We need a small wide-opening air gripper to sell to machine builders, who'll fit it to their own pick-and-place machines. The two fingers swing through 90 degrees each, so that open they stand straight out to the sides. Parts arrive on a 40 mm wide carrier that passes between the open jaws and is gone before they close. A part weighs up to 0.1 kg and is held by a round steel shank, 3.3 mm ± 0.02, lying along the closed fingers. Shanks can be 50 mm long, with the rest running back past the gripper. The machine moves at up to 1 g.

Keep it inside 100 x 100 x 36 mm, fingers open or closed and fittings included, and under 250 g. Air is filtered, normally 0.5 MPa. It must still open and close at 0.2 and stand 0.7. Opening or closing should take 0.2 s at most, adjustable each way, and we want 3 million cycles with regreasing. It works indoors, in some oil mist, behind a guard. Customers' plates use M4 screws: two 24 mm apart on either broad face, two 14 mm apart on one side, or two at the back on a 24 by 14 mm diagonal around an 18 mm locating spigot. Ports are M5, tubes 4 mm, and some customers add 4 mm round cylinder switches.

We expect 500 a year at about 260 euros, so it shouldn't cost more than 110 to build. Later versions will hold other parts, so keep as much common as you can. We have our own mills, lathes, grinders and assembly benches, and regular suppliers for castings, mouldings, profiles, sheet work, heat treatment, coatings and catalogue pneumatics.

# The design

**What the shank asks of the jaws**

The worst pull is along the shank: 0.1 kg × (9.8 + 9.8) m/s² = 2 N. With oily steel at a friction of 0.1, two jaws and a safety factor of 2, each jaw must press with 2 × 2 / (2 × 0.1) = 20 N at 0.5 MPa.

A 50 mm shank runs back past the gripper, so the grip point can't lie in the plane of the fingers, where the shank would run into the mechanism. I put it 16.35 mm above the fingers' middle plane. The body is 22 mm thick, and the pocket's lower edge passes 3.4 mm above its broad face. The price is a twisting moment on each finger.

**Getting the force at the closed end**

A piston does a fixed amount of work per stroke. Over a 90° swing most of it is wasted unless the force rises towards closing.

| Choice | Alternative | Why it loses |
|---|---|---|
| Toggle links | Rack and two pinions | The same 10.5 mm stroke needs a 6.7 mm pitch radius: 43 N × 6.7 = 0.29 N m, or 15 N at the jaw before friction |
| Toggle links | Pin in a cam slot | It can raise the force too, but the pin bears on one line, while a link's eye wraps round it |
| 16 mm bore | 12 mm | 42 N of pull gives 19 N at the jaw before friction |
| 16 mm bore | 20 mm | With the same walls and pocket clearance the height becomes 36 mm, with nothing to spare |
| Extruded body | Die casting | A much dearer die to pay for at 500 a year, and pores to fear in the bore |

The rod is 6 mm, so closing pull is π/4 × (16² − 6²) × 0.5 = 86 N. Each link is 6.8 mm between pins and stands 20° short of dead centre when the jaws meet. Its sideways force is 43 × tan 70.25° = 120 N on a 6 mm heel, or 0.72 N m. At the pocket's middle, 19 mm from the pivot, that is 38 N. I allow a quarter for friction, which leaves about 28 N against the 20 N needed.

The piston can go 1.3 mm beyond the point where the jaws meet. This takes up 0.33 mm of wear at each heel. The cap then stops it 1 mm before dead centre, so the toggle can't lock or turn over.

**When it is worn, or when one jaw touches first**

At 0.7 MPa with the overtravel used up, each heel gets 407 N. A 3.3 mm shank meets the jaws at their inner ends, 13 mm from the pivots, so each jaw gets 407 × 6 / 13 = 188 N. The pivot pin carries the sum, 595 N. The twist adds 188 × 16.35 / 15 = 205 N to the upper cheek's half. Beside the set screw's hole that cheek has 4 mm left to bear on, so the aluminium sees about 500 / (3 × 4) = 42 MPa. The finger, 5 × 7.95 mm, sees 188 × 7 / 33 = 40 MPa of bending where it meets the boss. With about 66 MPa of twist this combines to 121 MPa, low for heat-treated steel.

If one jaw of an unworn gripper meets the part alone, the rod's head is pushed sideways with 121 × tan 70.25° = 337 N. The bush then takes 470 N, or 470 / (6 × 6.6) = 12 MPa. With the reaction at the middle of the bearing, 3.5 mm inside the bush, the rod bends at 337 × 9.8 / 20.8 = 159 MPa. An acetal wear ring carries the piston's share, so no metal rubs the bore.

**Jaws that interlock**

Flat pads would let the shank slip up or down. One jaw therefore has a notched tongue that enters a slot in the other, and together they leave a pocket 3.2 × 3.9 mm, open at both ends. With no part, a 115° wedge and vee stop the fingers. The jaws are separate from the levers: later versions change only these two pieces. Each clasps its finger in an 8 mm channel and has two M3 screws.

**Pieces and how they are made**

The 110 euro limit rules out moulds and casting dies for pieces needed 500 or 1,000 times a year. The body's extrusion die costs far less, and later versions share it. The limit also makes all six pins standard 3 mm needle rollers, which come hard and ground.

| Piece | Material | Process and what it asks |
|---|---|---|
| Body | aluminium 6063-T6 | Extruded with the switch groove, sawn, milled; bored from the rear in one set-up; anodised |
| Lever, 2 | stainless steel 420 | Milled from heat-treated bar; boss induction hardened and ground; one shape, turned over for the other side |
| Link, 2 | wear steel 450 HB | Laser-cut, eyes reamed; hard as bought |
| Jaws | wear steel 450 HB | Milled, blackened |
| Rod | stainless steel 420 | Turned from heat-treated bar, head milled; seal track hardened and ground, with a run-out behind the head |
| Rod bush | phosphor bronze | Turned; bore and both seal grooves in one chucking |
| Piston, rear cap | aluminium 6061-T6 | Turned; cap anodised |
| Magnet washer | aluminium 7075-T6 | Turned, faced to thickness |

Seals, wear ring, bumper, ring magnet, retaining ring, screws, fittings and speed controllers are bought.

**Air in and out**

The front port closes the fingers and the rear port opens them. The swept volume is 201 mm² × 10.5 mm = 2.1 cm³. In 0.1 s it passes a 1 mm drilling at about 27 m/s, so nothing larger is needed. The drillings sit 1.5 mm off the port centres, where neither the piston seal nor the wear ring reaches them. Each controller throttles the exhaust. The front tube leaves sideways and the rear one backwards, both clear of the open fingers.

**Putting it together, and opening it again**

1. Press the bush, with its seals, in from the rear.
2. Join rod, links, levers and jaws on the bench, and feed them in through the nose.
3. Push in the pivot pins and lock each with two set screws.
4. From the rear, add bumper, washer and piston. The slot stops the rod's head from turning while the piston screw is tightened.
5. Fit cap, retaining ring and air fittings.

The jaw screws face forward when the fingers are open, so jaws change in place. The links are regreased through the open slot. A thread in the cap takes a puller, and the bush can be driven out by its nose.

**Against the brief**

| Target | Verdict |
|---|---|
| 0.1 kg at 1 g | Met by calculation against slipping: about 28 N a jaw against 20 N; friction to be tested |
| 90° each finger | Met: 90.1° |
| 40 mm carrier | Met: 50 mm between open jaws |
| 50 mm shank | Met: passes 3.4 mm over the body, or 3.4 − 38 × 0.6 / 12 = 1.5 mm when tilted; a customer's plate on that face must stay behind the shank's end |
| 3.3 mm shank | To be tested, see below |
| 100 × 100 × 36 mm | Met: 87.5 long, 88.7 wide with fingers open, 32 high |
| 250 g | 215 g estimated; to be weighed |
| 0.7 MPa | Met by the stresses above when new: the rod's 159 MPa compares with a yield of 345 MPa for 420 even when annealed. To be tested when worn, since one jaw alone then puts about 121 × 6.7 = 810 N on the rod's head. The head then stands 1.3 mm nearer the bush, so the rod bends at 810 × 8.5 / 20.8 = 331 MPa. That is too close to 345 MPa, so it too must be made from heat-treated bar. Leak test to follow |
| Works at 0.2 MPa | To be tested: 35 N closes it, and the seals may need 25 N to break away |
| 0.2 s, adjustable | About 0.1 s at 100 mm/s; to be tested |
| 3 million cycles | To be tested: wear may reach 0.33 mm at each heel, and the regreasing interval is still to be set |
| Oil mist | NBR seals suit mineral oil; not shown for the greased link pins, so the life test must include mist |
| M4, 18 mm spigot, M5, 4 mm tube and switch | Met: threads 24, 14 and 24 × 14 mm apart, recess 18 mm, groove 4.3 mm. The spigot may enter 1.9 mm at most, so its height must be asked of the buyer |
| Common parts | Met: only the jaws are specific to the shank |
| 110 euros | Not costed; standard pins, plate links and the absence of moulds serve it. Prices and shop hours must be added up before release |

Weak spots that stay open:

- The fingers swing, so the pocket's floors are parallel only at 3.2 mm. On a 3.3 mm shank they touch first at the inner end and leave 0.09 mm at the outer. Each floor should lean 0.2° to cure this, which isn't in the model yet.
- The pocket is 0.6 mm higher than the shank and 12 mm long, so a part that hangs far forward can tilt by up to 3°. Unless the buyer can allow that, the pocket must be lower.
- The shank sits 2 mm off the gripper's centre line, towards the ports.
- No spring holds the part if the air fails. We must ask the buyer whether it may drop, and add a spring or check valve if not.
- Closing empty ends steel on steel, so the needles must be set. Only opening has a bumper.
- The link pins have grease but no seals.

design.py (build123d, millimetres) builds the pieces and their assembly, and ends with product, the parts list, where each made piece names the folder of its shop programs. Its other words: bodies: what moves as one, the first standing still; joins: how the copies of a body hold; joints: a tree, each at 0 in the pose drawn; flexible: thin and springy; stops: copies that meet at the end of a range; loops: pins that close a linkage; order: each copy with the way it comes from, and how far; show: about six seconds of the product at work; part_of: the larger machine; yearly: how many are made in a year; spec: the ratings, loads, sizes and flows of such a product; drives: what moves each axis; tools: tool points with their payload. Part 1 of 2:

FILE: design.py
"""Wide-opening pneumatic gripper, 16 mm bore: one piston swings two levers through 90 degrees by toggle links.

x runs from the pivot line to the rear, y toward the ports, z up.
"""

from math import acos, asin, atan2, degrees, hypot, pi, radians, sin, sqrt, tan

from build123d import *


# Threads: (major diameter, pitch, tap drill)
M3, M4, M5 = (3, 0.5, 2.5), (4, 0.7, 3.3), (5, 0.8, 4.2)
DRILL_POINT = 140
TAP_LEAD, TAP_RUN_OUT = 2, 1.5  # pitches that a tap goes beyond the full thread of a blind hole, and the drill beyond the tap
MOUTH, THREAD_MOUTH = 0.2, 0.1  # countersinks at holes, and at through threads in steel
EDGE = 0.3  # edge breaks and lead-ins

# Body
BODY_W, BODY_T, BODY_R = 34, 22, 0.4
NOSE_X, REAR_X = -10, 59
NOSE_FLAT, NOSE_CUT, NOSE_R = 19, 4.7, 1
SLOT_H, SLOT_X = 8, 10
PIVOT_Y, PIN_D = 12, 3
SET_SCREW_Z = 8
FACE_HOLE_X, FACE_HOLE_Y = 29.5, 12
SIDE_HOLE_X, SIDE_HOLE_Z = 34.5, 7
SET_SCREW_L, SET_SCREW_DEPTH, FACE_HOLE_DEPTH, SIDE_HOLE_DEPTH = 2, 4, 5, 6  # the set screws lie deep in their holes; depths of full thread
REAR_HOLES, REAR_HOLE_DEPTH = [(-12, 7), (12, -7)], 7  # y, z of the M4 threads in the rear face
GROOVE_MOUTH, GROOVE_MOUTH_DEPTH, GROOVE_NECK = 5, 1.3, 3.4
GROOVE_D = 4.3  # seat for a 4 mm round cylinder switch
FRONT_PORT_X, REAR_PORT_X = 27.5, 42.5  # M5 x 0.8 ports to ISO 16030
PORT_DEPTH, ORIFICE_D, ORIFICE_OFFSET = 4.5, 1, 1.5  # depth of full thread; neither seal nor wear ring reaches the drillings

# Cylinder
BORE_D, BORE_X = 16, 20
ROD_D, ROD_PLAY = 6, 0.04
TRACK_D = ROD_D - ROD_PLAY
CORD, GLAND_W = 1.5, 2  # metric O-rings
SLIDING_GLAND, STATIC_GLAND = 1.35, 1.25  # depths: the piston and rod seals are squeezed by a tenth, the cap seal by a sixth
PISTON_SEAL_BORE, BUSH_SEAL_BORE = 13, 9  # free sizes; each ring is drawn stretched on its groove
PISTON_ROOT_D, CAP_ROOT_D, GLAND_D = BORE_D - 2 * SLIDING_GLAND, BORE_D - 2 * STATIC_GLAND, TRACK_D + 2 * SLIDING_GLAND
BUSH_D, BUSH_PRESS = 11, 0.025  # 0.01 tighter once the seat is anodised
SMALL_CORD, SMALL_GLAND, SMALL_GLAND_W = 1, 0.8, 1.4  # static O-rings on the bush and the rod's spigot, squeezed by a fifth
BUSH_SEAL_AT, BUSH_ROOT_D = 4.5, BUSH_D - 2 * SMALL_GLAND
WALL_T, WALL_HOLE_D, BUSH_NOSE_D = 1.5, 7.8, 7.7  # the bush's nose reaches through the front wall, where a punch can drive it out
BUSH_L, BUSH_LIP = BORE_X - SLOT_X, 1.2  # the lip stands behind the rod seal
SEAT_X, GLAND_AT = SLOT_X + WALL_T, BUSH_L - BUSH_LIP - GLAND_W / 2
RECESS_D, RECESS_X = 18, 54.5
LEAD_IN, LEAD_ANGLE = 0.5, 20  # of the bore and the bush's seat, to ISO 3601-2: each mouth is wider than the seals that enter it
LEAD_L = LEAD_IN / tan(radians(LEAD_ANGLE))
RING_X, RING_T, RING_GROOVE_D, RING_GROOVE_W = 56, 1, 19, 1.1  # DIN 472 18 x 1
CAP_X, CAP_PLAY, CAP_SEAL_AT, CAP_PULLER_DEPTH = 46.5, 0.06, 3.5, 4  # the cap stops the piston 1 mm short of the toggle's dead centre
CAP_LEAD = 0.5
CAP_L, CAP_FLANGE = RING_X - CAP_X, RING_X - RECESS_X - 0.05

# Levers and toggle
LEVER_T, LEVER_R, LEVER_L, FINGER_T = 7.95, 3, 28.5, 5
SEAT = FINGER_T - LEVER_R  # from the pivot to the finger's inner face
NECK_FROM, NECK_TO, NECK_R = -6, -2, 4  # where the finger widens to the boss
TIP_HOLE, HOLE_PITCH = 4, 8
HEEL = 6  # from the pivot to the link pin
FORK_H, FORK_ROOT = 3, 2.5
FORK_RELIEF = 30  # lean of the fork's root on the inner side
LINK_R, LINK_T = 2.5, 2.66  # the thickness is that of 12 gauge plate
LINK_L, LINK_WAIST_R = 6.8, 10  # the waist clears the rod and the fork's root
HEAD_PIN_Y, HEAD_R, HEAD_T, HEAD_WEB = 5.6, 2.6, 7.8, 5.8  # the rod's forked head, which the slot keeps from turning
PIN_PLAY, PIN_PRESS = 0.03, 0.02  # all six pins are DIN 5402 needle rollers of 3 mm
PIVOT_BORE_D = PIN_D + PIN_PLAY  # in the levers' bosses and the links' eyes
PIN_SEAT_D = PIN_D - PIN_PRESS  # each link pin is pressed into both prongs of its fork, and ends short of the body's cheeks
PIVOT_PIN_L, LINK_PIN_L = 21.8, 7.8
SPREAD = PIVOT_Y - HEAD_PIN_Y
HEAD_X = HEEL - sqrt(LINK_L**2 - SPREAD**2)
LINK_ANGLE = degrees(asin(SPREAD / LINK_L))


def finger_angle(stroke):
    """How far each finger is open when the rod has gone out by this much."""
    reach = hypot(HEAD_X - stroke, SPREAD)
    return degrees(atan2(SPREAD, HEAD_X - stroke) - acos((HEEL**2 + reach**2 - LINK_L**2) / (2 * HEEL * reach)))


# Rod and piston
ROD_L = 25.2  # from the head to the shoulder
UNDERCUT_D, UNDERCUT_L, UNDERCUT_RAMP, HEAD_FILLET = 5.7, 2.7, 0.4, 0.8  # run-out for the grinding wheel behind the head
SPIGOT_D, SPIGOT_L, SPIGOT_PLAY, SPIGOT_THREAD = 4.5, 7, 0.03, 5
ROD_LEAD = (0.25, 0.7)  # lead-in for the rod seal: across, along
BUMPER_D, BUMPER_BORE, BUMPER_T = 10, 5.8, 1  # stretched over the rod
WASHER_T = 1.5
MAGNET_D, MAGNET_BORE, MAGNET_T, MAGNET_PLAY = 14, 9, 3, 0.15
WEAR_RING_T, WEAR_RING_W, WEAR_RING_PLAY, WEAR_RING_GAP = 1, 2, 0.04, 1  # the split ring takes the side thrust, so that no metal touches the bore
WEAR_ROOT_D, WEAR_GROOVE_W = BORE_D - WEAR_RING_PLAY - 2 * WEAR_RING_T, WEAR_RING_W + 0.1
HUB_L, LAND_W, BOSS_D, BOSS_L, PISTON_PLAY = 3.2, 1, 10, 1.9, 0.3
LAND_L = WEAR_GROOVE_W + GLAND_W + 3 * LAND_W
WEAR_RING_AT, PISTON_SEAL_AT = HUB_L + LAND_W + WEAR_GROOVE_W / 2, HUB_L + LAND_L - LAND_W - GLAND_W / 2
PISTON_L = HUB_L + LAND_L + BOSS_L
PISTON_SOCKET, M3_CLEAR, CAP_HEAD_BORE, CAP_HEAD_DEPTH = 6.1, 3.4, 6, 3.2
SPIGOT_GLAND_D = SPIGOT_D + 2 * SMALL_GLAND  # its seal shuts the way past the piston through the screw's hole
WASHER_X = HEAD_X + HEAD_R + ROD_L
PISTON_X = WASHER_X + WASHER_T
TRAVEL = WASHER_X - BUMPER_T - BORE_X  # until the bumper meets the bush
OVERTRAVEL = CAP_X - PISTON_X - PISTON_L  # beyond the closed jaws: it takes up 0.33 mm of play and wear at each heel
SWING = finger_angle(TRAVEL)
LINK_SWING = LINK_ANGLE - degrees(asin((SPREAD - HEEL * sin(radians(SWING))) / LINK_L))

# Jaws: x from the finger's tip, y from the middle between the fingers, z from the lever's middle
JAW_IN, JAW_OUT, JAW_SEAT = 4.5, 11.5, PIVOT_Y - SEAT
JAW_L, COLUMN_X, FOOT_H, CHANNEL_W = 15.5, 3.5, 10.5, 8
BRIDGE_Z, SHOULDER_Z, JAW_TOP, CROWN_Y = 11.2, 16.25, 21, 6.75
FORK_LOW, FORK_HIGH, FORK_FLOOR, FORK_TIP = 12.6, 19.8, 3.6, 2.6
JAW_GAP, TONGUE_TIP, TONGUE_ROOT = 0.25, 3.3, 2.9
POCKET_LOW, POCKET_HIGH, POCKET_FLOOR = 14.4, 18.3, 0.4
VEE_ANGLE, VEE_APEX, VEE_NOSE_R = 115, 1, 1.6
VEE_ROOT_R = 1.3  # the root of the vee is round
RELIEF_Y, RELIEF_Z, RELIEF_R, JAW_ROUND = 9.8, 10.5, 0.75, 1
CAP_SCREW_L, JAW_BORE_DEPTH = 8, 2.5  # ISO 4762 M3 x 8, ending flush with the lever
VEE_X = (COLUMN_X + JAW_L) / 2
VEE_SLOPE = tan(radians(90 - VEE_ANGLE / 2))
JAW_HOLES = [TIP_HOLE, TIP_HOLE + HOLE_PITCH]

# Speed controllers and their fittings: z from the face that seats on the gasket
STUD_M5_L, AIR_D, TUBE_D = 4, 2, 4  # M5 x 0.8 studs of the catalogue's length, air ways and sockets for 4 mm tube
GASKET_D, GASKET_T, GASKET_SET = 7.8, 0.6, 0.5
EXTENSION_L, EXTENSION_AF = 6.5, 8
STEM_D, STEM_FLANGE_D, STEM_FLANGE = 6, 8, 0.6
FRONT_D, FRONT_TOP, FRONT_ARM_Z, FRONT_STUB, FRONT_ARM_D, FRONT_ARM_L = 9.4, 11.6, 6.6, 5.8, 8.2, 13.1
FRONT_NECK_D, SWIVEL_COLLAR, SWIVEL_SEAM = 7, 1.1, 0.2
PANEL_W, PANEL_H, PANEL_DEPTH = 4.6, 3.2, 0.3
HEX_AF, HEX_H, LOCKNUT_AF, LOCKNUT_H = 8, 2.8, 7, 1.8
NEEDLE_D, KNOB_Z, KNOB_D, KNOB_H, KNOB_FLUTES, KNOB_RIM = 3, 20.3, 5.2, 3.4, 14, 0.6
SOCKET_D, SOCKET_BACK, SOCKET_L, SOCKET_DEPTH, ELBOW_END = 9.6, 2, 13.7, 8, 4.4
EJECTOR_D, EJECTOR_Z, EJECTOR_DEPTH = 2, 2.6, 0.2
GUIDE_H, COLLAR_GAP, COLLAR_H = 0.8, 0.9, 1
ELBOW_DROOP = 5
REAR_D, REAR_TOP, REAR_ARM_Z, REAR_NECK_D, REAR_NECK, REAR_SOCKET_D, REAR_ARM_L = 8.6, 11, 6.2, 5.2, 5.4, 8.4, 12.5
REAR_HEX_H = 3.5  # room for an open-ended spanner
DIAL_D, DIAL_H, DIAL_RIBS, DIAL_RIB_H, DIAL_RIB_W, DIAL_SKIRT = 7.8, 4, 6, 0.4, 1.3, 0.7

LOW = (Align.CENTER, Align.CENTER, Align.MIN)
HIGH = (Align.CENTER, Align.CENTER, Align.MAX)


def drill_tip(d, point=DRILL_POINT):
    return d / 2 / tan(radians(point / 2))


def tapped_depth(thread, depth):
    return depth + TAP_LEAD * thread[1]


def drilled_depth(thread, depth):
    return tapped_depth(thread, depth) + TAP_RUN_OUT * thread[1]


def turned(points, axis=Axis.Z):
    """A solid of revolution from (radius, length) corners."""
    with BuildPart(mode=Mode.PRIVATE) as solid:
        with BuildSketch(Plane.XZ if axis == Axis.Z else Plane.XY) as half:
            Polygon(*[(r, z) if axis == Axis.Z else (z, r) for r, z in points], align=None)
        revolve(half.sketch, axis)
    return solid.part


def tapped_hole(thread, depth, flat=False):
    """The room of a countersunk blind hole below z = 0: this depth of full thread, the tap's lead, and the drilled run-out."""
    r, core, lead, end = thread[0] / 2, thread[2] / 2, tapped_depth(thread, depth), drilled_depth(thread, depth)
    tip = 0 if flat else drill_tip(thread[2])
    return turned([(0, 0), (r + MOUTH, 0), (r, -MOUTH), (r, -lead), (core, -lead), (core, -end), (0, -end - tip)])


def through_hole(d, length, mouth=EDGE):
    """The room of a hole that is countersunk at both ends, centred on z = 0."""
    r, h = d / 2, length / 2
    return turned([(0, h), (r + mouth, h), (r, h - mouth), (r, mouth - h), (r + mouth, -h), (0, -h)])


def facing(origin, normal):
    return Plane(origin=origin, z_dir=normal).location


def body_section():
    """The extruded section in (y, z), with the switch groove."""
    lip = -BODY_W / 2 + GROOVE_MOUTH_DEPTH
    neck = lip + (GROOVE_MOUTH - GROOVE_NECK) / 2
    with BuildSketch(mode=Mode.PRIVATE) as section:
        RectangleRounded(BODY_W, BODY_T, BODY_R)
        mouth = [(-BODY_W / 2, GROOVE_MOUTH / 2), (lip, GROOVE_MOUTH / 2), (neck, GROOVE_NECK / 2)]
        Polygon(*[(y, -z) for y, z in mouth], *mouth[::-1], align=None, mode=Mode.SUBTRACT)
        with Locations((neck + sqrt(GROOVE_D**2 - GROOVE_NECK**2) / 2, 0)):
            Circle(GROOVE_D / 2, mode=Mode.SUBTRACT)
    return section.sketch


def make_body():
    side, top = BODY_W / 2, BODY_T / 2
    cylinder = turned([
        (0, SLOT_X), (WALL_HOLE_D / 2, SLOT_X), (WALL_HOLE_D / 2, SEAT_X), (BUSH_D / 2, SEAT_X), (BUSH_D / 2, BORE_X - LEAD_L), (BUSH_D / 2 + LEAD_IN, BORE_X),
        (BORE_D / 2, BORE_X), (BORE_D / 2, RECESS_X - LEAD_L), (BORE_D / 2 + LEAD_IN, RECESS_X), (RECESS_D / 2, RECESS_X),
        (RECESS_D / 2, RING_X), (RING_GROOVE_D / 2, RING_X), (RING_GROOVE_D / 2, RING_X + RING_GROOVE_W), (RECESS_D / 2, RING_X + RING_GROOVE_W),
        (RECESS_D / 2, REAR_X - EDGE), (RECESS_D / 2 + EDGE, REAR_X), (0, REAR_X)], Axis.X)
    face_hole, side_hole, rear_hole = (tapped_hole(M4, depth) for depth in (FACE_HOLE_DEPTH, SIDE_HOLE_DEPTH, REAR_HOLE_DEPTH))
    set_screw_hole, port, pivot_hole = tapped_hole(M3, SET_SCREW_DEPTH), tapped_hole(M5, PORT_DEPTH, flat=True), through_hole(PIVOT_BORE_D, BODY_T, MOUTH)
    with BuildPart() as body:
        # Nose, with its edges broken
        with BuildSketch():
            half = [(NOSE_X, NOSE_FLAT / 2), (NOSE_X + 2 * NOSE_CUT, BODY_W - NOSE_FLAT / 2), (REAR_X, BODY_W - NOSE_FLAT / 2)]
            Polygon(*[(x, -y) for x, y in half], *half[::-1], align=None)
        extrude(amount=top, both=True)
        chamfer(body.edges().filter_by(Plane.XY), EDGE)
        # Extruded section
        extrude(Plane.YZ.offset(NOSE_X) * body_section(), REAR_X - NOSE_X, dir=(1, 0, 0), mode=Mode.INTERSECT)
        # Blends between the cut corners and the sides
        with BuildSketch() as plan:
            half = [(NOSE_X - NOSE_CUT, NOSE_FLAT - side), (NOSE_X + NOSE_CUT, side), (REAR_X, side)]
            Polygon(*[(x, -y) for x, y in half], *half[::-1], align=None)
            fillet(plan.vertices().group_by(Axis.X)[1], NOSE_R)
        extrude(amount=top, both=True, mode=Mode.INTERSECT)
        # Slot for the levers, with a lead-in
        with BuildSketch(Plane.XZ):
            half = [(NOSE_X, SLOT_H / 2 + EDGE), (NOSE_X + EDGE, SLOT_H / 2), (SLOT_X, SLOT_H / 2)]
            Polygon(*[(x, -z) for x, z in half], *half[::-1], align=None)
        extrude(amount=side, both=True, mode=Mode.SUBTRACT)
        # Bush seat and bore with their lead-ins, cap recess and ring groove
        add(cylinder, mode=Mode.SUBTRACT)
        # Pivots and their set screws
        with Locations((0, PIVOT_Y), (0, -PIVOT_Y)):
            add(pivot_hole, mode=Mode.SUBTRACT)
        with Locations(*[facing((0, s * side, z), (0, s, 0)) for s in (1, -1) for z in (SET_SCREW_Z, -SET_SCREW_Z)]):
            add(set_screw_hole, mode=Mode.SUBTRACT)
        # Mounting threads
        with Locations(*[facing((FACE_HOLE_X, y, s * top), (0, 0, s)) for s in (1, -1) for y in (FACE_HOLE_Y, -FACE_HOLE_Y)]):
            add(face_hole, mode=Mode.SUBTRACT)
        with Locations(*[facing((SIDE_HOLE_X, -side, z), (0, -1, 0)) for z in (SIDE_HOLE_Z, -SIDE_HOLE_Z)]):
            add(side_hole, mode=Mode.SUBTRACT)
        with Locations(*[facing((REAR_X, y, z), (1, 0, 0)) for y, z in REAR_HOLES]):
            add(rear_hole, mode=Mode.SUBTRACT)
        # Air ports and their drillings
        with Locations(*[facing((x, side, 0), (0, 1, 0)) for x in (FRONT_PORT_X, REAR_PORT_X)]):
            add(port, mode=Mode.SUBTRACT)
        with Locations(*[facing((x, 0, 0), (0, 1, 0)) for x in (FRONT_PORT_X - ORIFICE_OFFSET, REAR_PORT_X + ORIFICE_OFFSET)]):
            Cylinder(ORIFICE_D / 2, side, align=LOW, mode=Mode.SUBTRACT)
    return body.part


def lever_outline():
    """The lever about its pivot: finger toward -x, gripping side toward +y."""
    with BuildSketch(mode=Mode.PRIVATE) as outline:
        with BuildLine():
            Polyline((HEEL, LEVER_R), (NECK_TO, LEVER_R), (NECK_FROM, SEAT), (-LEVER_L, SEAT), (-LEVER_L, -LEVER_R), (HEEL, -LEVER_R))
            ThreePointArc((HEEL, -LEVER_R), (HEEL + LEVER_R, 0), (HEEL, LEVER_R))
        make_face()
        fillet(outline.vertices().filter_by_position(Axis.X, NECK_FROM, NECK_TO), NECK_R)
    return outline.sketch


def fork_root():
    """The root of the heel's fork: square outside, and leaning inside to let the link swing."""
    knee = FORK_ROOT * tan(radians(FORK_RELIEF / 2))
    return [(FORK_ROOT, -LEVER_R), (FORK_ROOT, knee), (FORK_ROOT - (LEVER_R - knee) * tan(radians(FORK_RELIEF)), LEVER_R)]


def make_lever():
    thread, pivot, seat = through_hole(M3[0], FINGER_T, THREAD_MOUTH), through_hole(PIVOT_BORE_D, LEVER_T), through_hole(PIN_SEAT_D, LEVER_T)
    with BuildPart() as lever:
        extrude(lever_outline(), LEVER_T / 2, both=True)
        with BuildSketch():
            Polygon((HEEL + LEVER_R + 1, LEVER_R), *fork_root()[::-1], (HEEL + LEVER_R + 1, -LEVER_R), align=None)
        extrude(amount=FORK_H / 2, both=True, mode=Mode.SUBTRACT)
        add(pivot, mode=Mode.SUBTRACT)
        with Locations((HEEL, 0)):
            add(seat, mode=Mode.SUBTRACT)
        with Locations(*[facing((x - LEVER_L, SEAT - FINGER_T / 2, 0), (0, 1, 0)) for x in JAW_HOLES]):
            add(thread, mode=Mode.SUBTRACT)
    return lever.part


def link_waist():
    """The centre of the upper hollow flank, and where that flank meets the first eye."""
    rise = sqrt((LINK_R + LINK_WAIST_R) ** 2 - (LINK_L / 2) ** 2)
    share = LINK_R / (LINK_R + LINK_WAIST_R)
    return (LINK_L / 2, rise), (share * LINK_L / 2, share * rise)


def make_link():
    _, (x, y) = link_waist()
    eye = through_hole(PIVOT_BORE_D, LINK_T, MOUTH)
    with BuildPart() as link:
        with BuildSketch():
            with BuildLine():
                ThreePointArc((x, y), (-LINK_R, 0), (x, -y))
                RadiusArc((x, -y), (LINK_L - x, -y), LINK_WAIST_R)
                ThreePointArc((LINK_L - x, -y), (LINK_L + LINK_R, 0), (LINK_L - x, y))
                RadiusArc((LINK_L - x, y), (x, y), LINK_WAIST_R)
            make_face()
        extrude(amount=LINK_T / 2, both=True)
        with Locations((0, 0), (LINK_L, 0)):
            add(eye, mode=Mode.SUBTRACT)
    return link.part


def make_rod():
    """Rod and forked head in one piece, along x from the line of the link pins."""
    r, neck, spigot = TRACK_D / 2, UNDERCUT_D / 2, (SPIGOT_D - SPIGOT_PLAY) / 2
    track, shoulder, end = HEAD_R + UNDERCUT_L, HEAD_R + ROD_L, HEAD_R + ROD_L + SPIGOT_L
    seat, thread = through_hole(PIN_SEAT_D, HEAD_T), tapped_hole(M3, SPIGOT_THREAD)
    with BuildPart() as rod:
        # Undercut, seal track with its lead-in, and spigot
        with BuildSketch():
            with BuildLine():
                Polyline((HEAD_R + HEAD_FILLET, neck), (track - UNDERCUT_RAMP, neck), (track, r), (shoulder - ROD_LEAD[1], r), (shoulder, r - ROD_LEAD[0]), (shoulder, spigot),
                         (end - EDGE, spigot), (end, spigot - EDGE), (end, 0), (HEAD_R, 0), (HEAD_R, neck + HEAD_FILLET))
                RadiusArc((HEAD_R, neck + HEAD_FILLET), (HEAD_R + HEAD_FILLET, neck), -HEAD_FILLET)
            make_face()
        revolve(axis=Axis.X)
        # Head, with a fork for each link
        with BuildSketch():
            SlotCenterToCenter(2 * HEAD_PIN_Y, 2 * HEAD_R, rotation=90)
        extrude(amount=HEAD_T / 2, both=True)
        with Locations((0, HEAD_WEB / 2 + HEAD_PIN_Y), (0, -HEAD_WEB / 2 - HEAD_PIN_Y)):
            Box(2 * (HEAD_R + HEAD_FILLET), 2 * HEAD_PIN_Y, FORK_H, mode=Mode.SUBTRACT)
        with Locations((0, HEAD_PIN_Y), (0, -HEAD_PIN_Y)):
            add(seat, mode=Mode.SUBTRACT)
        with Locations(facing((end, 0, 0), (1, 0, 0))):
            add(thread, mode=Mode.SUBTRACT)
    return rod.part


def make_rod_bush():
    """The rod's guide, which carries the rod seal behind its bearing and a static seal on its outside."""
    r, nose, bore = (BUSH_D + BUSH_PRESS) / 2, BUSH_NOSE_D / 2, ROD_D / 2
    with BuildPart() as bush:
        with BuildSketch(Plane.XZ):
            Polygon((bore + MOUTH, 0), (nose - MOUTH, 0), (nose, MOUTH), (nose, WALL_T), (r - EDGE, WALL_T), (r, WALL_T + EDGE), (r, BUSH_L - EDGE), (r - EDGE, BUSH_L),
                    (bore + EDGE, BUSH_L), (bore, BUSH_L - EDGE), (bore, MOUTH), align=None)
            with Locations((0, GLAND_AT)):
                Rectangle(GLAND_D, GLAND_W, mode=Mode.SUBTRACT)
            with Locations((BUSH_ROOT_D / 2, BUSH_SEAL_AT)):
                Rectangle(2 * SMALL_GLAND, SMALL_GLAND_W, align=(Align.MIN, Align.CENTER), mode=Mode.SUBTRACT)
        revolve(axis=Axis.Z)
    return bush.part


def make_magnet_washer():
    bore = through_hole(SPIGOT_D, WASHER_T, MOUTH)
    with BuildPart() as washer:
        Cylinder(MAGNET_D / 2, WASHER_T, align=LOW)
        chamfer(washer.edges().filter_by(GeomType.CIRCLE), MOUTH)
        with Locations((0, 0, WASHER_T / 2)):
            add(bore, mode=Mode.SUBTRACT)
    return washer.part


def make_piston():
    r, hub, boss = (BORE_D - PISTON_PLAY) / 2, (MAGNET_BORE - MAGNET_PLAY) / 2, BOSS_D / 2
    back, floor = HUB_L + LAND_L, PISTON_L - CAP_HEAD_DEPTH
    with BuildPart() as piston:
        with BuildSketch(Plane.XZ):
            Polygon((SPIGOT_GLAND_D / 2 + MOUTH, 0), (hub - EDGE, 0), (hub, EDGE), (hub, HUB_L), (r - EDGE, HUB_L), (r, HUB_L + EDGE),
                    (r, back - EDGE), (r - EDGE, back), (boss, back), (boss, PISTON_L - EDGE), (boss - EDGE, PISTON_L),
                    (CAP_HEAD_BORE / 2, PISTON_L), (CAP_HEAD_BORE / 2, floor), (M3_CLEAR / 2, floor), (M3_CLEAR / 2, PISTON_SOCKET),
                    (SPIGOT_D / 2, PISTON_SOCKET), (SPIGOT_D / 2, SMALL_GLAND_W), (SPIGOT_GLAND_D / 2, SMALL_GLAND_W), (SPIGOT_GLAND_D / 2, MOUTH), align=None)
            with Locations((WEAR_ROOT_D / 2, WEAR_RING_AT)):
                Rectangle(2 * WEAR_RING_T, WEAR_GROOVE_W, align=(Align.MIN, Align.CENTER), mode=Mode.SUBTRACT)
            with Locations((PISTON_ROOT_D / 2, PISTON_SEAL_AT)):
                Rectangle(GLAND_W, GLAND_W, align=(Align.MIN, Align.CENTER), mode=Mode.SUBTRACT)
        revolve(axis=Axis.Z)
    return piston.part


def make_rear_cap():
    r, flange, neck = (BORE_D - CAP_PLAY) / 2, (RECESS_D - CAP_PLAY) / 2, CAP_L - CAP_FLANGE
    puller = tapped_hole(M3, CAP_PULLER_DEPTH)
    with BuildPart() as cap:
        with BuildSketch(Plane.XZ):
            Polygon((0, 0), (r - CAP_LEAD, 0), (r, CAP_LEAD), (r, neck), (flange, neck), (flange, CAP_L - MOUTH), (flange - MOUTH, CAP_L), (0, CAP_L), align=None)
            with Locations((CAP_ROOT_D / 2, CAP_SEAL_AT)):
                Rectangle(GLAND_W, GLAND_W, align=(Align.MIN, Align.CENTER), mode=Mode.SUBTRACT)
        revolve(axis=Axis.Z)
        # Thread to pull the cap out by
        with Locations((0, 0, CAP_L)):
            add(puller, mode=Mode.SUBTRACT)
    return cap.part


def vee(apex_r, grow=0):
    """The wedge at which the jaws meet, pointing to +y, in the plane of the crown."""
    apex = VEE_APEX + grow * sqrt(1 + VEE_SLOPE**2)
    with BuildSketch(mode=Mode.PRIVATE) as wedge:
        Polygon((VEE_X, apex), (VEE_X - (apex + JAW_OUT) / VEE_SLOPE, -JAW_OUT), (VEE_X + (apex + JAW_OUT) / VEE_SLOPE, -JAW_OUT), align=None)
        fillet(wedge.vertices().sort_by(Axis.Y)[-1], apex_r + grow)
    return wedge.sketch


def jaw_foot(side):
    """The foot that straddles the lever, on the side y > 0 (1) or y < 0 (-1)."""
    with BuildPart(mode=Mode.PRIVATE) as foot:
        with Locations((JAW_L / 2, side * (JAW_IN + JAW_OUT) / 2)):
            Box(JAW_L, JAW_OUT - JAW_IN, FOOT_H)
        inner = foot.faces().sort_by(Axis.Y)[0 if side > 0 else -1]
        chamfer([inner.edges().sort_by(Axis.X)[0], inner.edges().sort_by(Axis.Z)[0]], EDGE)
        with Locations((JAW_L / 2, side * JAW_OUT)):
            Box(JAW_L, 2 * (JAW_OUT - JAW_SEAT), CHANNEL_W, mode=Mode.SUBTRACT)
        with Locations(*[facing((x, side * JAW_IN, 0), (0, -side, 0)) for x in JAW_HOLES]):
            CounterBoreHole(M3_CLEAR / 2, CAP_HEAD_BORE / 2, JAW_BORE_DEPTH, JAW_OUT)
    return foot.part


def make_fork_jaw():
    foot = jaw_foot(1)
    with BuildPart() as jaw:
        with BuildSketch(Plane.YZ.offset(COLUMN_X)):
            Polygon((JAW_IN, FOOT_H / 2), (JAW_OUT, FOOT_H / 2), (JAW_OUT, SHOULDER_Z), (CROWN_Y, SHOULDER_Z), (CROWN_Y, JAW_TOP), (-FORK_TIP, JAW_TOP),
                    (-FORK_TIP, FORK_HIGH), (FORK_FLOOR, FORK_HIGH), (FORK_FLOOR, FORK_LOW), (-FORK_TIP, FORK_LOW), (-FORK_TIP, BRIDGE_Z), (JAW_IN, BRIDGE_Z), align=None)
        extrude(amount=JAW_L - COLUMN_X)
        chamfer(jaw.edges().group_by(Axis.Z)[-1].sort_by(Axis.Y)[1:], EDGE)
        # Vee through both plates, its upper edge broken
        extrude(Plane.XY.offset(BRIDGE_Z) * vee(VEE_ROOT_R), JAW_TOP - BRIDGE_Z, dir=(0, 0, 1), mode=Mode.SUBTRACT)
        loft([Plane.XY.offset(JAW_TOP - EDGE) * vee(VEE_ROOT_R), Plane.XY.offset(JAW_TOP) * vee(VEE_ROOT_R, EDGE)], ruled=True, mode=Mode.SUBTRACT)
        add(foot)
    return jaw.part


def make_tongue_jaw():
    foot = jaw_foot(-1)
    low, high = FORK_LOW + JAW_GAP, FORK_HIGH - JAW_GAP
    with BuildPart() as jaw:
        # Crown with the wedge
        with BuildSketch(Plane.XY.offset(high)):
            add(vee(VEE_NOSE_R))
            with Locations((VEE_X, 0)):
                Rectangle(JAW_L - COLUMN_X, 2 * CROWN_Y, mode=Mode.INTERSECT)
        extrude(amount=JAW_TOP - high)
        fillet(jaw.edges().group_by(Axis.Z)[-1].sort_by(Axis.Y)[0], JAW_ROUND)
        chamfer(jaw.edges().group_by(Axis.Z)[-1].filter_by_position(Axis.Y, -TONGUE_ROOT, VEE_APEX), EDGE)
        # Column and tongue
        with BuildSketch(Plane.YZ.offset(COLUMN_X)) as column:
            Polygon((-JAW_OUT, FOOT_H / 2), (-JAW_IN, FOOT_H / 2), (-JAW_IN, BRIDGE_Z), (-TONGUE_ROOT, BRIDGE_Z), (-TONGUE_ROOT, low), (TONGUE_TIP, low),
                    (TONGUE_TIP, POCKET_LOW), (POCKET_FLOOR, POCKET_LOW), (POCKET_FLOOR, POCKET_HIGH), (TONGUE_TIP, POCKET_HIGH), (TONGUE_TIP, high),
                    (-CROWN_Y, high), (-CROWN_Y, SHOULDER_Z), (-RELIEF_Y, SHOULDER_Z), (-RELIEF_Y, RELIEF_Z), (-JAW_OUT, RELIEF_Z), align=None)
            fillet(column.vertices().sort_by_distance((-RELIEF_Y, SHOULDER_Z))[0], JAW_ROUND)
            fillet(column.vertices().sort_by_distance((-RELIEF_Y, RELIEF_Z))[0], RELIEF_R)
            # Lead-ins that guide the tongue between the other jaw's plates
            chamfer([column.vertices().sort_by_distance((TONGUE_TIP, z))[0] for z in (low, high)], EDGE)
        extrude(amount=JAW_L - COLUMN_X)
        add(foot)
    return jaw.part


# Bought parts


def make_roller(length):
    with BuildPart() as roller:
        Cylinder(PIN_D / 2, length)
        chamfer(roller.edges().filter_by(GeomType.CIRCLE), 0.15)
    return roller.part


def make_o_ring(bore, cord=CORD):
    with BuildPart() as ring:
        Torus((bore + cord) / 2, cord / 2)
    return ring.part


def make_ring(d, bore, height):
    with BuildPart() as ring:
        Cylinder(d / 2, height, align=LOW)
        Cylinder(bore / 2, height, align=LOW, mode=Mode.SUBTRACT)
    return ring.part


def make_wear_ring():
    with BuildPart() as ring:
        Cylinder(WEAR_ROOT_D / 2 + WEAR_RING_T, WEAR_RING_W)
        Hole(WEAR_ROOT_D / 2)
        # Scarf cut
        with Locations((-WEAR_ROOT_D / 2, 0)):
            Box(4 * WEAR_RING_T, WEAR_RING_GAP, 3 * WEAR_RING_W, rotation=(30, 0, 0), mode=Mode.SUBTRACT)
    return ring.part


def make_retaining_ring():
    r, width, lug_r, lug_angle = RING_GROOVE_D / 2, 2.2, 1.7, 22
    with BuildPart() as ring:
        with BuildSketch():
            Circle(r)
            with Locations((0.4, 0)):
                Circle(r - width + 0.4, mode=Mode.SUBTRACT)
            with PolarLocations(RECESS_D / 2 - lug_r, 2, -lug_angle, 4 * lug_angle):
                Circle(lug_r)
                Circle(lug_r / 2, mode=Mode.SUBTRACT)
            Polygon((0, 0), (2 * r, -2 * r * tan(radians(lug_angle / 2))), (2 * r, 2 * r * tan(radians(lug_angle / 2))), align=None, mode=Mode.SUBTRACT)
        extrude(amount=RING_T)
    return ring.part


def hexagon(across_flats, z, height, turn=0):
    """A hexagon with its corners chamfered at both ends."""
    flat, corner = across_flats / 2, across_flats / sqrt(3)
    drop = (corner - flat) * tan(radians(30))
    envelope = turned([(0, z), (flat - 0.1, z), (corner + 0.1, z + drop + 0.1), (corner + 0.1, z + height - drop - 0.1), (flat - 0.1, z + height), (0, z + height)])
    with BuildPart(mode=Mode.PRIVATE) as nut:
        with BuildSketch(Plane.XY.offset(z)) as outline:
            RegularPolygon(flat, 6, major_radius=False, rotation=turn)
        extrude(outline.sketch, height)
        add(envelope, mode=Mode.INTERSECT)
    return nut.part


def key_socket(across_flats, z, depth):
    with BuildPart(mode=Mode.PRIVATE) as socket:
        with BuildSketch(Plane.XY.offset(z)) as outline:
            RegularPolygon(across_flats / 2, 6, major_radius=False)
        extrude(outline.sketch, -depth)
    return socket.part


def shank(d, length):
    return turned([(0, 0), (d / 2, 0), (d / 2, 0.36 - length), (d / 2 - 0.36, -length), (0, -length)])


def make_cap_screw():
    stem, socket = shank(M3[0], CAP_SCREW_L), key_socket(2.5, 3, 1.5)
    with BuildPart() as screw:
        Cylinder(5.5 / 2, 3, align=LOW)
        chamfer(screw.edges().sort_by(Axis.Z)[-1], 0.25)
        add(stem)
        add(socket, mode=Mode.SUBTRACT)
    return screw.part


def make_set_screw():
    stem, socket = shank(M3[0], SET_SCREW_L), key_socket(1.5, 0, 1.2)
    with BuildPart() as screw:
        add(stem)
        add(socket, mode=Mode.SUBTRACT)
    return screw.part


def make_extension():
    nut, stud = hexagon(EXTENSION_AF, 0, EXTENSION_L), shank(M5[0], STUD_M5_L)
    with BuildPart() as fitting:
        add(nut)
        add(stud)
        with Locations((0, 0, EXTENSION_L)):
            Hole(M5[0] / 2, PORT_DEPTH)
            Hole(AIR_D / 2)
    return fitting.part


def make_stem(top, arm_z, head):
    """A controller's hollow bolt; the air turns from its cross hole into its bore."""
    stud = shank(M5[0], STUD_M5_L)
    with BuildPart() as stem:
        add(stud)
        Cylinder(STEM_FLANGE_D / 2, STEM_FLANGE, align=LOW)
        Cylinder(STEM_D / 2, top, align=LOW)
        add(head)
        with Locations((0, 0, arm_z + AIR_D)):
            Cylinder(AIR_D / 2, top + STUD_M5_L, align=HIGH, mode=Mode.SUBTRACT)
        with Locations(facing((0, 0, arm_z), (1, 0, 0))):
            Cylinder(AIR_D / 2, STEM_D, align=LOW, mode=Mode.SUBTRACT)
        with Locations((0, 0, top)):
            Cylinder(NEEDLE_D / 2, 4 * HEX_H, align=LOW, mode=Mode.SUBTRACT)
    return stem.part


def type_panels(d, z):
    """The room of the shallow panels for the type mark, on both sides of a controller's housing."""
    with BuildPart(mode=Mode.PRIVATE) as panels:
        with BuildSketch(Plane.XY.offset(z)) as outline:
            Circle(d)
            Circle(d / 2 - PANEL_DEPTH, mode=Mode.SUBTRACT)
            Rectangle(PANEL_W, 2 * d, mode=Mode.INTERSECT)
        extrude(outline.sketch, PANEL_H / 2, both=True)
    return panels.part


def make_front_housing():
    panels = type_panels(FRONT_D, FRONT_ARM_Z)
    with BuildPart() as housing:
        with Locations((0, 0, STEM_FLANGE)):
            Cylinder(FRONT_D / 2, FRONT_TOP - STEM_FLANGE, align=LOW)
        fillet(housing.edges().filter_by(GeomType.CIRCLE), 0.4)
        add(panels, mode=Mode.SUBTRACT)
        # Neck and collar on which the elbow swivels
        with Locations(facing((FRONT_STUB - SWIVEL_SEAM, 0, FRONT_ARM_Z), (1, 0, 0))):
            Cylinder(FRONT_ARM_D / 2, SWIVEL_COLLAR, align=HIGH)
        with Locations(facing((0, 0, FRONT_ARM_Z), (1, 0, 0))):
            Cylinder(FRONT_NECK_D / 2, FRONT_STUB, align=LOW)
            Cylinder(AIR_D / 2, FRONT_STUB, align=LOW, mode=Mode.SUBTRACT)
        Hole(STEM_D / 2)
    return housing.part


def make_front_elbow():
    """The swivelling elbow: the tube socket along z, the arm toward -x."""
    arm = FRONT_ARM_L - FRONT_STUB
    with BuildPart() as elbow:
        with Locations((0, 0, -SOCKET_BACK)):
            Cone(FRONT_ARM_D / 2 - 0.8, SOCKET_D / 2, 2 * SOCKET_BACK, align=LOW)
        with Locations((0, 0, SOCKET_BACK)):
            Cylinder(SOCKET_D / 2, SOCKET_L - SOCKET_BACK, align=LOW)
        with Locations(facing((-arm, 0, 0), (1, 0, 0))):
            Cylinder(FRONT_ARM_D / 2, arm + ELBOW_END - SOCKET_BACK, align=LOW)
            Cylinder(AIR_D / 2, arm, align=LOW, mode=Mode.SUBTRACT)
        with Locations(facing((ELBOW_END, 0, 0), (1, 0, 0))):
            Cone(FRONT_ARM_D / 2, FRONT_ARM_D / 2 - 1.2, SOCKET_BACK, align=HIGH)
        with Locations((0, 0, SOCKET_L)):
            CounterBoreHole(AIR_D / 2 + 0.2, TUBE_D / 2, SOCKET_DEPTH, SOCKET_L + AIR_D)
        # Round seat of the mould's ejector pin
        with Locations(facing((0, SOCKET_D / 2 - EJECTOR_DEPTH, EJECTOR_Z), (0, 1, 0))):
            Cylinder(EJECTOR_D / 2, 2 * EJECTOR_DEPTH, align=LOW, mode=Mode.SUBTRACT)
    return elbow.part


def make_release_collar(d):
    with BuildPart() as collar:
        with Locations((0, 0, COLLAR_GAP)):
            Cylinder(d / 2 - 0.2, COLLAR_H, align=LOW)
        fillet(collar.edges().sort_by(Axis.Z)[-1], 0.4)
        Cylinder(TUBE_D / 2 + 1, COLLAR_GAP, align=LOW)
        Hole(TUBE_D / 2)
    return collar.part


def make_locknut():
    nut = hexagon(LOCKNUT_AF, 0, LOCKNUT_H, 15)
    with BuildPart() as locknut:
        add(nut)
        Hole(NEEDLE_D / 2)
    return locknut.part


def make_needle():
    with BuildPart() as needle:
        with Locations((0, 0, KNOB_Z)):
            Cylinder(KNOB_D / 2, KNOB_H, align=LOW)
        chamfer(needle.edges().filter_by(GeomType.CIRCLE), EDGE)
        with Locations((0, 0, KNOB_Z + 0.8)):
            with PolarLocations(KNOB_D / 2, KNOB_FLUTES):
                Box(0.8, 0.6, KNOB_H, align=LOW, mode=Mode.SUBTRACT)
        # The knob is hollow underneath
        with Locations((0, 0, KNOB_Z)):
            Cylinder(KNOB_D / 2 - KNOB_RIM, KNOB_RIM, align=LOW, mode=Mode.SUBTRACT)
        with Locations((0, 0, FRONT_TOP)):
            Cylinder(NEEDLE_D / 2, KNOB_Z + KNOB_RIM - FRONT_TOP, align=LOW)
    return needle.part


def make_rear_housing():
    panels = type_panels(REAR_D, (REAR_HEX_H + REAR_TOP) / 2)
    with BuildPart() as housing:
        with Locations((0, 0, REAR_HEX_H)):
            Cylinder(REAR_D / 2, REAR_TOP - REAR_HEX_H, align=LOW)
        fillet(housing.edges().filter_by(GeomType.CIRCLE), 0.4)
        add(panels, mode=Mode.SUBTRACT)
        with Locations(facing((REAR_NECK, 0, REAR_ARM_Z), (1, 0, 0))):
            Cylinder(REAR_NECK_D / 2, REAR_NECK, align=HIGH)
            Cylinder(REAR_SOCKET_D / 2, REAR_ARM_L - REAR_NECK, align=LOW)
        with Locations(facing((REAR_ARM_L, 0, REAR_ARM_Z), (1, 0, 0))):
            CounterBoreHole(AIR_D / 2, TUBE_D / 2, SOCKET_DEPTH, REAR_ARM_L)
        Hole(STEM_D / 2)
    return housing.part


def make_dial():
    """The rear controller's ribbed push-lock knob, with a plain skirt under it."""
    with BuildPart() as dial:
        Cylinder(DIAL_D / 2 - 0.2, DIAL_SKIRT, align=LOW)
        with Locations((0, 0, DIAL_H)):
            Cylinder(DIAL_D / 2, DIAL_H - DIAL_SKIRT, align=HIGH)
            with PolarLocations(DIAL_D / 2, DIAL_RIBS, 90):
                Box(2 * DIAL_RIB_H, DIAL_RIB_W, DIAL_H - DIAL_SKIRT, align=HIGH)
    return dial.part


# Places
AXIS_Z = BODY_T / 2
PORT_Y = BODY_W / 2 + GASKET_SET
FRONT_Y = PORT_Y + EXTENSION_L + GASKET_SET


def on_axis(x):
    """A round piece on the cylinder's axis, its z toward the rear."""
    return Location((x, 0, AXIS_Z), (0, 90, 0))


def on_port(x, y, toward=1):
    """A fitting on the port side, its z outward and its x toward the rear (1) or the nose (-1)."""
    return Plane(origin=(x, y, AXIS_Z), x_dir=(toward, 0, 0), z_dir=(0, 1, 0)).location

FRONT, REAR = on_port(FRONT_PORT_X, FRONT_Y, -1), on_port(REAR_PORT_X, PORT_Y)
FRONT_SOCKET = FRONT * Location((FRONT_ARM_L, 0, FRONT_ARM_Z), (ELBOW_DROOP, 0, 0))
REAR_SOCKET = REAR * Location((REAR_ARM_L, 0, REAR_ARM_Z), (0, 90, 0))

if __name__ == "__main__":
    lever, link, link_pin, pivot_pin = make_lever(), make_link(), make_roller(LINK_PIN_L), make_roller(PIVOT_PIN_L)
    cap_screw, set_screw, gasket = make_cap_screw(), make_set_screw(), make_ring(GASKET_D, M5[0], GASKET_T)
    assembly = Compound(children=[
        Location((0, 0, AXIS_Z)) * make_body(),  # Body-1
        Location((0, -PIVOT_Y, AXIS_Z)) * lever,  # Lever-1
        Location((0, PIVOT_Y, AXIS_Z), (180, 0, 0)) * lever,  # Lever-2
        Location((-LEVER_L, 0, AXIS_Z)) * make_tongue_jaw(),  # Tongue jaw-1
        Location((-LEVER_L, 0, AXIS_Z)) * make_fork_jaw(),  # Fork jaw-1
        *[facing((x - LEVER_L, s * (JAW_IN + JAW_BORE_DEPTH), AXIS_Z), (0, -s, 0)) * cap_screw for s in (-1, 1) for x in JAW_HOLES],  # Jaw screw
        *[Location((0, s * PIVOT_Y, AXIS_Z)) * pivot_pin for s in (-1, 1)],  # Pivot pin
        *[facing((0, s * (PIVOT_Y + PIN_D / 2 + SET_SCREW_L), AXIS_Z + z), (0, s, 0)) * set_screw for s in (-1, 1) for z in (SET_SCREW_Z, -SET_SCREW_Z)],  # Set screw
        *[Location((HEAD_X, s * HEAD_PIN_Y, AXIS_Z), (0, 0, s * LINK_ANGLE)) * link for s in (-1, 1)],  # Link
        *[Location((x, s * y, AXIS_Z)) * link_pin for x, y in ((HEAD_X, HEAD_PIN_Y), (HEEL, PIVOT_Y)) for s in (-1, 1)],  # Link pin
        Location((HEAD_X, 0, AXIS_Z)) * make_rod(),  # Rod-1
        on_axis(SLOT_X + GLAND_AT) * make_o_ring(ROD_D),  # Rod seal-1
        on_axis(SLOT_X) * make_rod_bush(),  # Rod bush-1
        on_axis(SLOT_X + BUSH_SEAL_AT) * make_o_ring(BUSH_ROOT_D, SMALL_CORD),  # Bush seal-1
        on_axis(WASHER_X - BUMPER_T) * make_ring(BUMPER_D, BUMPER_BORE, BUMPER_T),  # Bumper-1
        on_axis(WASHER_X) * make_magnet_washer(),  # Magnet washer-1
        on_axis(PISTON_X + HUB_L - MAGNET_T) * make_ring(MAGNET_D, MAGNET_BORE, MAGNET_T),  # Ring magnet-1
        on_axis(PISTON_X) * make_piston(),  # Piston-1
        on_axis(PISTON_X + WEAR_RING_AT) * make_wear_ring(),  # Wear ring-1
        on_axis(PISTON_X + PISTON_SEAL_AT) * make_o_ring(PISTON_ROOT_D),  # Piston seal-1
        on_axis(PISTON_X + SMALL_GLAND_W / 2) * make_o_ring(SPIGOT_D, SMALL_CORD),  # Spigot seal-1
        on_axis(PISTON_X + PISTON_L - CAP_HEAD_DEPTH) * cap_screw,  # Piston screw-1
        on_axis(CAP_X) * make_rear_cap(),  # Rear cap-1
        on_axis(CAP_X + CAP_SEAL_AT) * make_o_ring(CAP_ROOT_D),  # Cap seal-1
        on_axis(RING_X) * make_retaining_ring(),  # Retaining ring-1
        *[on_port(x, y - (GASKET_SET + GASKET_T) / 2) * gasket for x, y in ((FRONT_PORT_X, PORT_Y), (FRONT_PORT_X, FRONT_Y), (REAR_PORT_X, PORT_Y))],  # Port gasket
        on_port(FRONT_PORT_X, PORT_Y) * make_extension(),  # Extension fitting-1
        FRONT * make_stem(FRONT_TOP, FRONT_ARM_Z, hexagon(HEX_AF, FRONT_TOP, HEX_H, 15)),  # Front controller stem-1
        FRONT * make_front_housing(),  # Front controller housing-1
        FRONT * Location((0, 0, FRONT_TOP + HEX_H)) * make_locknut(),  # Front controller locknut-1
        FRONT * make_needle(),  # Front controller needle-1
        FRONT_SOCKET * make_front_elbow(),  # Front controller elbow-1
        FRONT_SOCKET * Location((0, 0, SOCKET_L)) * make_ring(SOCKET_D - 0.2, TUBE_D, GUIDE_H),  # Front controller guide-1
        FRONT_SOCKET * Location((0, 0, SOCKET_L + GUIDE_H)) * make_release_collar(SOCKET_D),  # Front controller collar-1
        REAR * make_stem(REAR_TOP, REAR_ARM_Z, hexagon(HEX_AF, 0, REAR_HEX_H)),  # Rear controller stem-1
        REAR * make_rear_housing(),  # Rear controller housing-1
        REAR * Location((0, 0, REAR_TOP)) * make_dial(),  # Rear controller knob-1
        REAR_SOCKET * make_ring(REAR_SOCKET_D - 0.2, TUBE_D, GUIDE_H),  # Rear controller guide-1
        REAR_SOCKET * Location((0, 0, GUIDE_H)) * make_release_collar(REAR_SOCKET_D),  # Rear controller collar-1
    ])

# Air: 0.5 MPa (0.2 to 0.7) from the host's five-way valve through two 4 mm tubes. The front port closes the fingers, the rear one opens them.
# There is nothing electric: the piston's magnet serves optional switches in the side groove.
BAR, PEAK_BAR = 5, 7
PULL_AREA = pi / 4 * (BORE_D**2 - ROD_D**2)
# At 0.5 MPa the toggle gives each closed finger 0.72 N m, or 38 N at the pocket, and 0.24 N m in mid swing; friction takes a quarter of it.
# The greased seals drag with 8 N, and break away with 25 N at most, against the 35 N that close the fingers at 0.2 MPa.
# The host's guard keeps hands from the fingers, and its stop circuit vents the valve.
PEAK_PULL = PULL_AREA * PEAK_BAR / 10
# The grip is hardest when the toggle has worn through its overtravel; the side thrust acts on the rod's head when one jaw meets the work alone.
PEAK_GRIP = round(PEAK_PULL / 2 * tan(acos((HEEL - HEAD_X - OVERTRAVEL) / LINK_L)) * HEEL / (LEVER_L - VEE_X))
SIDE_THRUST = round(PEAK_PULL * tan(radians(LINK_ANGLE)))
GRIP_POINT = [VEE_X - LEVER_L, POCKET_FLOOR, AXIS_Z + (POCKET_LOW + POCKET_HIGH) / 2]
FRONT_UNIT = "speed controller M5, universal elbow, 4 mm push-in, meter-out, 1 MPa"
REAR_UNIT = "speed controller M5, elbow with push-lock knob, 4 mm push-in, meter-out, 1 MPa"
PBT, NICKEL = {"finish": "#d5d4bd plastic", "material": "PBT-GF30"}, {"finish": "nickel", "material": "brass C360"}
MALE_M5 = {"male": True, "d": M5[0], "pitch": M5[1], "from": [0, 0, 0], "to": [0, 0, -STUD_M5_L]}
NEAR = ["Lever-1", "Tongue jaw-1", "Jaw screw-1", "Jaw screw-2", "Link pin-3"]
FAR = ["Lever-2", "Fork jaw-1", "Jaw screw-3", "Jaw screw-4", "Link pin-4"]
FRONT_PARTS = [f"Front controller {part}-1" for part in ("stem", "housing", "locknut", "needle", "elbow", "guide", "collar")]
REAR_PARTS = [f"Rear controller {part}-1" for part in ("stem", "housing", "knob", "guide", "collar")]

product = {
    "name": "Wide-opening pneumatic gripper, 16 mm bore",
    "yearly": 500,
    "pieces": {
        "Body": {"folder": "body", "material": "aluminium 6063-T6", "finish": "anodised aluminium"},
        "Lever": {"folder": "lever", "material": "stainless steel 420", "finish": "stainless steel"},
        "Tongue jaw": {"folder": "tongue_jaw", "material": "wear steel 450 HB", "finish": "blackened steel"},
        "Fork jaw": {"folder": "fork_jaw", "material": "wear steel 450 HB", "finish": "blackened steel"},
        "Link": {"folder": "link", "material": "wear steel 450 HB", "finish": "blackened steel"},
        "Rod": {"folder": "rod", "material": "stainless steel 420", "finish": "stainless steel"},
        "Rod bush": {"folder": "rod_bush", "material": "phosphor bronze", "finish": "bronze"},
        "Piston": {"folder": "piston", "material": "aluminium 6061-T6", "finish": "aluminium"},
        "Magnet washer": {"folder": "magnet_washer", "material": "aluminium 7075-T6", "finish": "aluminium"},
        "Rear cap": {"folder": "rear_cap", "material": "aluminium 6061-T6", "finish": "anodised aluminium"},
        "Jaw screw": {"bought": f"ISO4762 M3x{CAP_SCREW_L}", "finish": "blackened steel"},
        "Set screw": {"bought": f"ISO4026 M3x{SET_SCREW_L}", "finish": "blackened steel"},
        "Piston screw": {"bought": f"ISO4762 M3x{CAP_SCREW_L}", "finish": "blackened steel"},
        "Pivot pin": {"bought": f"needle roller DIN 5402 3 x {PIVOT_PIN_L}, hardened, ground and black-oxided", "material": "bearing steel 100Cr6", "finish": "blackened steel", "grams": 1.2},
        "Link pin": {"bought": f"needle roller DIN 5402 3 x {LINK_PIN_L}, hardened and ground", "material": "bearing steel 100Cr6", "finish": "steel", "grams": 0.4},
        "Wear ring": {"bought": f"split piston wear ring {BORE_D} x {BORE_D - 2 * WEAR_RING_T} x {WEAR_RING_W}", "material": "acetal (POM)", "finish": "white plastic", "flexible": True, "grams": 0.13},
        "Rod seal": {"bought": f"ORING {ROD_D}x{CORD}", "material": "rubber NBR", "finish": "black rubber"},
        "Bush seal": {"bought": f"ORING {BUSH_SEAL_BORE}x{SMALL_CORD}", "material": "rubber NBR", "finish": "black rubber"},
        "Piston seal": {"bought": f"ORING {PISTON_SEAL_BORE}x{CORD}", "material": "rubber NBR", "finish": "black rubber"},
        "Spigot seal": {"bought": f"ORING {SPIGOT_D}x{SMALL_CORD}", "material": "rubber NBR", "finish": "black rubber"},
        "Cap seal": {"bought": f"ORING {CAP_ROOT_D}x{CORD}", "material": "rubber NBR", "finish": "black rubber"},
        "Bumper": {"bought": f"polyurethane bumper washer {BUMPER_D} x {BUMPER_BORE} x {BUMPER_T}", "material": "TPU", "finish": "#c9a44a rubber", "grams": 0.1},
        "Ring magnet": {"bought": "bonded ring magnet 14 x 9 x 3, axially magnetised", "material": "bonded NdFeB", "finish": "dark grey plastic", "grams": 1.6},
        "Retaining ring": {"bought": "internal retaining ring (circlip) DIN 472 18 x 1", "material": "spring steel", "finish": "blackened steel", "flexible": True, "grams": 0.7},
        "Port gasket": {"bought": "M5 port gasket 7.8 x 5 x 0.6, NBR", "material": "rubber NBR", "finish": "black rubber", "grams": 0.05},
        "Extension fitting": {"bought": "extension fitting M5 male to M5 female", **NICKEL, "grams": 2.7,
                              "threads": [MALE_M5, {"male": False, "d": M5[0], "pitch": M5[1], "from": [0, 0, EXTENSION_L], "to": [0, 0, EXTENSION_L - PORT_DEPTH]}]},
        "Front controller stem": {"bought": FRONT_UNIT, **NICKEL, "grams": 4, "threads": [MALE_M5]},
        "Front controller housing": {"bought": FRONT_UNIT, **PBT, "grams": 0.8},
        "Front controller locknut": {"bought": FRONT_UNIT, **NICKEL, "grams": 0.5},
        "Front controller needle": {"bought": FRONT_UNIT, **NICKEL, "grams": 1.1},
        "Front controller elbow": {"bought": FRONT_UNIT, **PBT, "grams": 1.8},
        "Front controller guide": {"bought": FRONT_UNIT, "finish": "brass", "material": "brass C360", "grams": 0.4},
        "Front controller collar": {"bought": FRONT_UNIT, **PBT, "grams": 0.1},
        "Rear controller stem": {"bought": REAR_UNIT, **NICKEL, "grams": 3, "threads": [MALE_M5]},
        "Rear controller housing": {"bought": REAR_UNIT, **PBT, "grams": 1.3},
        "Rear controller knob": {"bought": REAR_UNIT, "finish": "#9a9c88 plastic", "material": "acetal (POM)", "grams": 0.3},
        "Rear controller guide": {"bought": REAR_UNIT, **NICKEL, "grams": 0.3},
        "Rear controller collar": {"bought": REAR_UNIT, **PBT, "grams": 0.1},
    },
    "bodies": {
        "frame": ["Body-1"],
        "piston": ["Rod-1", "Link pin-1", "Link pin-2", "Bumper-1", "Magnet washer-1", "Ring magnet-1", "Piston-1", "Wear ring-1", "Piston seal-1", "Spigot seal-1", "Piston screw-1"],
        "near link": ["Link-1"],
        "far link": ["Link-2"],
        "near finger": NEAR,
        "far finger": FAR,
    },
    "joins": [
        ["Rod bush-1", "Body-1", "press"],
        ["Bumper-1", "Rod-1", "press"],
        ["Link pin-1", "Rod-1", "press"],
        ["Link pin-2", "Rod-1", "press"],
        ["Link pin-3", "Lever-1", "press"],
        ["Link pin-4", "Lever-2", "press"],
    ],
    "joints": [
        {"name": "piston", "type": "slide", "on": "frame", "moves": "piston", "at": [SLOT_X + BUSH_L / 2, 0, AXIS_Z], "axis": [-1, 0, 0], "range": [0, TRAVEL]},
        {"name": "near finger", "type": "hinge", "on": "frame", "moves": "near finger", "at": [0, -PIVOT_Y, AXIS_Z], "axis": [0, 0, 1], "range": [0, SWING]},
        {"name": "far finger", "type": "hinge", "on": "frame", "moves": "far finger", "at": [0, PIVOT_Y, AXIS_Z], "axis": [0, 0, -1], "range": [0, SWING]},
        {"name": "near link", "type": "hinge", "on": "piston", "moves": "near link", "at": [HEAD_X, -HEAD_PIN_Y, AXIS_Z], "axis": [0, 0, 1], "range": [0, LINK_SWING]},
        {"name": "far link", "type": "hinge", "on": "piston", "moves": "far link", "at": [HEAD_X, HEAD_PIN_Y, AXIS_Z], "axis": [0, 0, -1], "range": [0, LINK_SWING]},
    ],
    "loops": [
        {"between": ["near link", "near finger"], "at": [HEEL, -PIVOT_Y, AXIS_Z], "axis": [0, 0, 1]},
        {"between": ["far link", "far finger"], "at": [HEEL, PIVOT_Y, AXIS_Z], "axis": [0, 0, 1]},
    ],
    "stops": [
        {"joint": "piston", "at": 0, "between": ["Tongue jaw-1", "Fork jaw-1"]},
        {"joint": "piston", "at": TRAVEL, "between": ["Bumper-1", "Rod bush-1"]},
    ],
    "drives": [{"joint": "piston", "by": ["Body-1", "Piston-1"], "rated": round(PULL_AREA * BAR / 10), "peak": round(PEAK_PULL), "speed": 100}],
    "tools": [{"on": "Tongue jaw-1", "at": GRIP_POINT, "payload_kg": 0.1}],
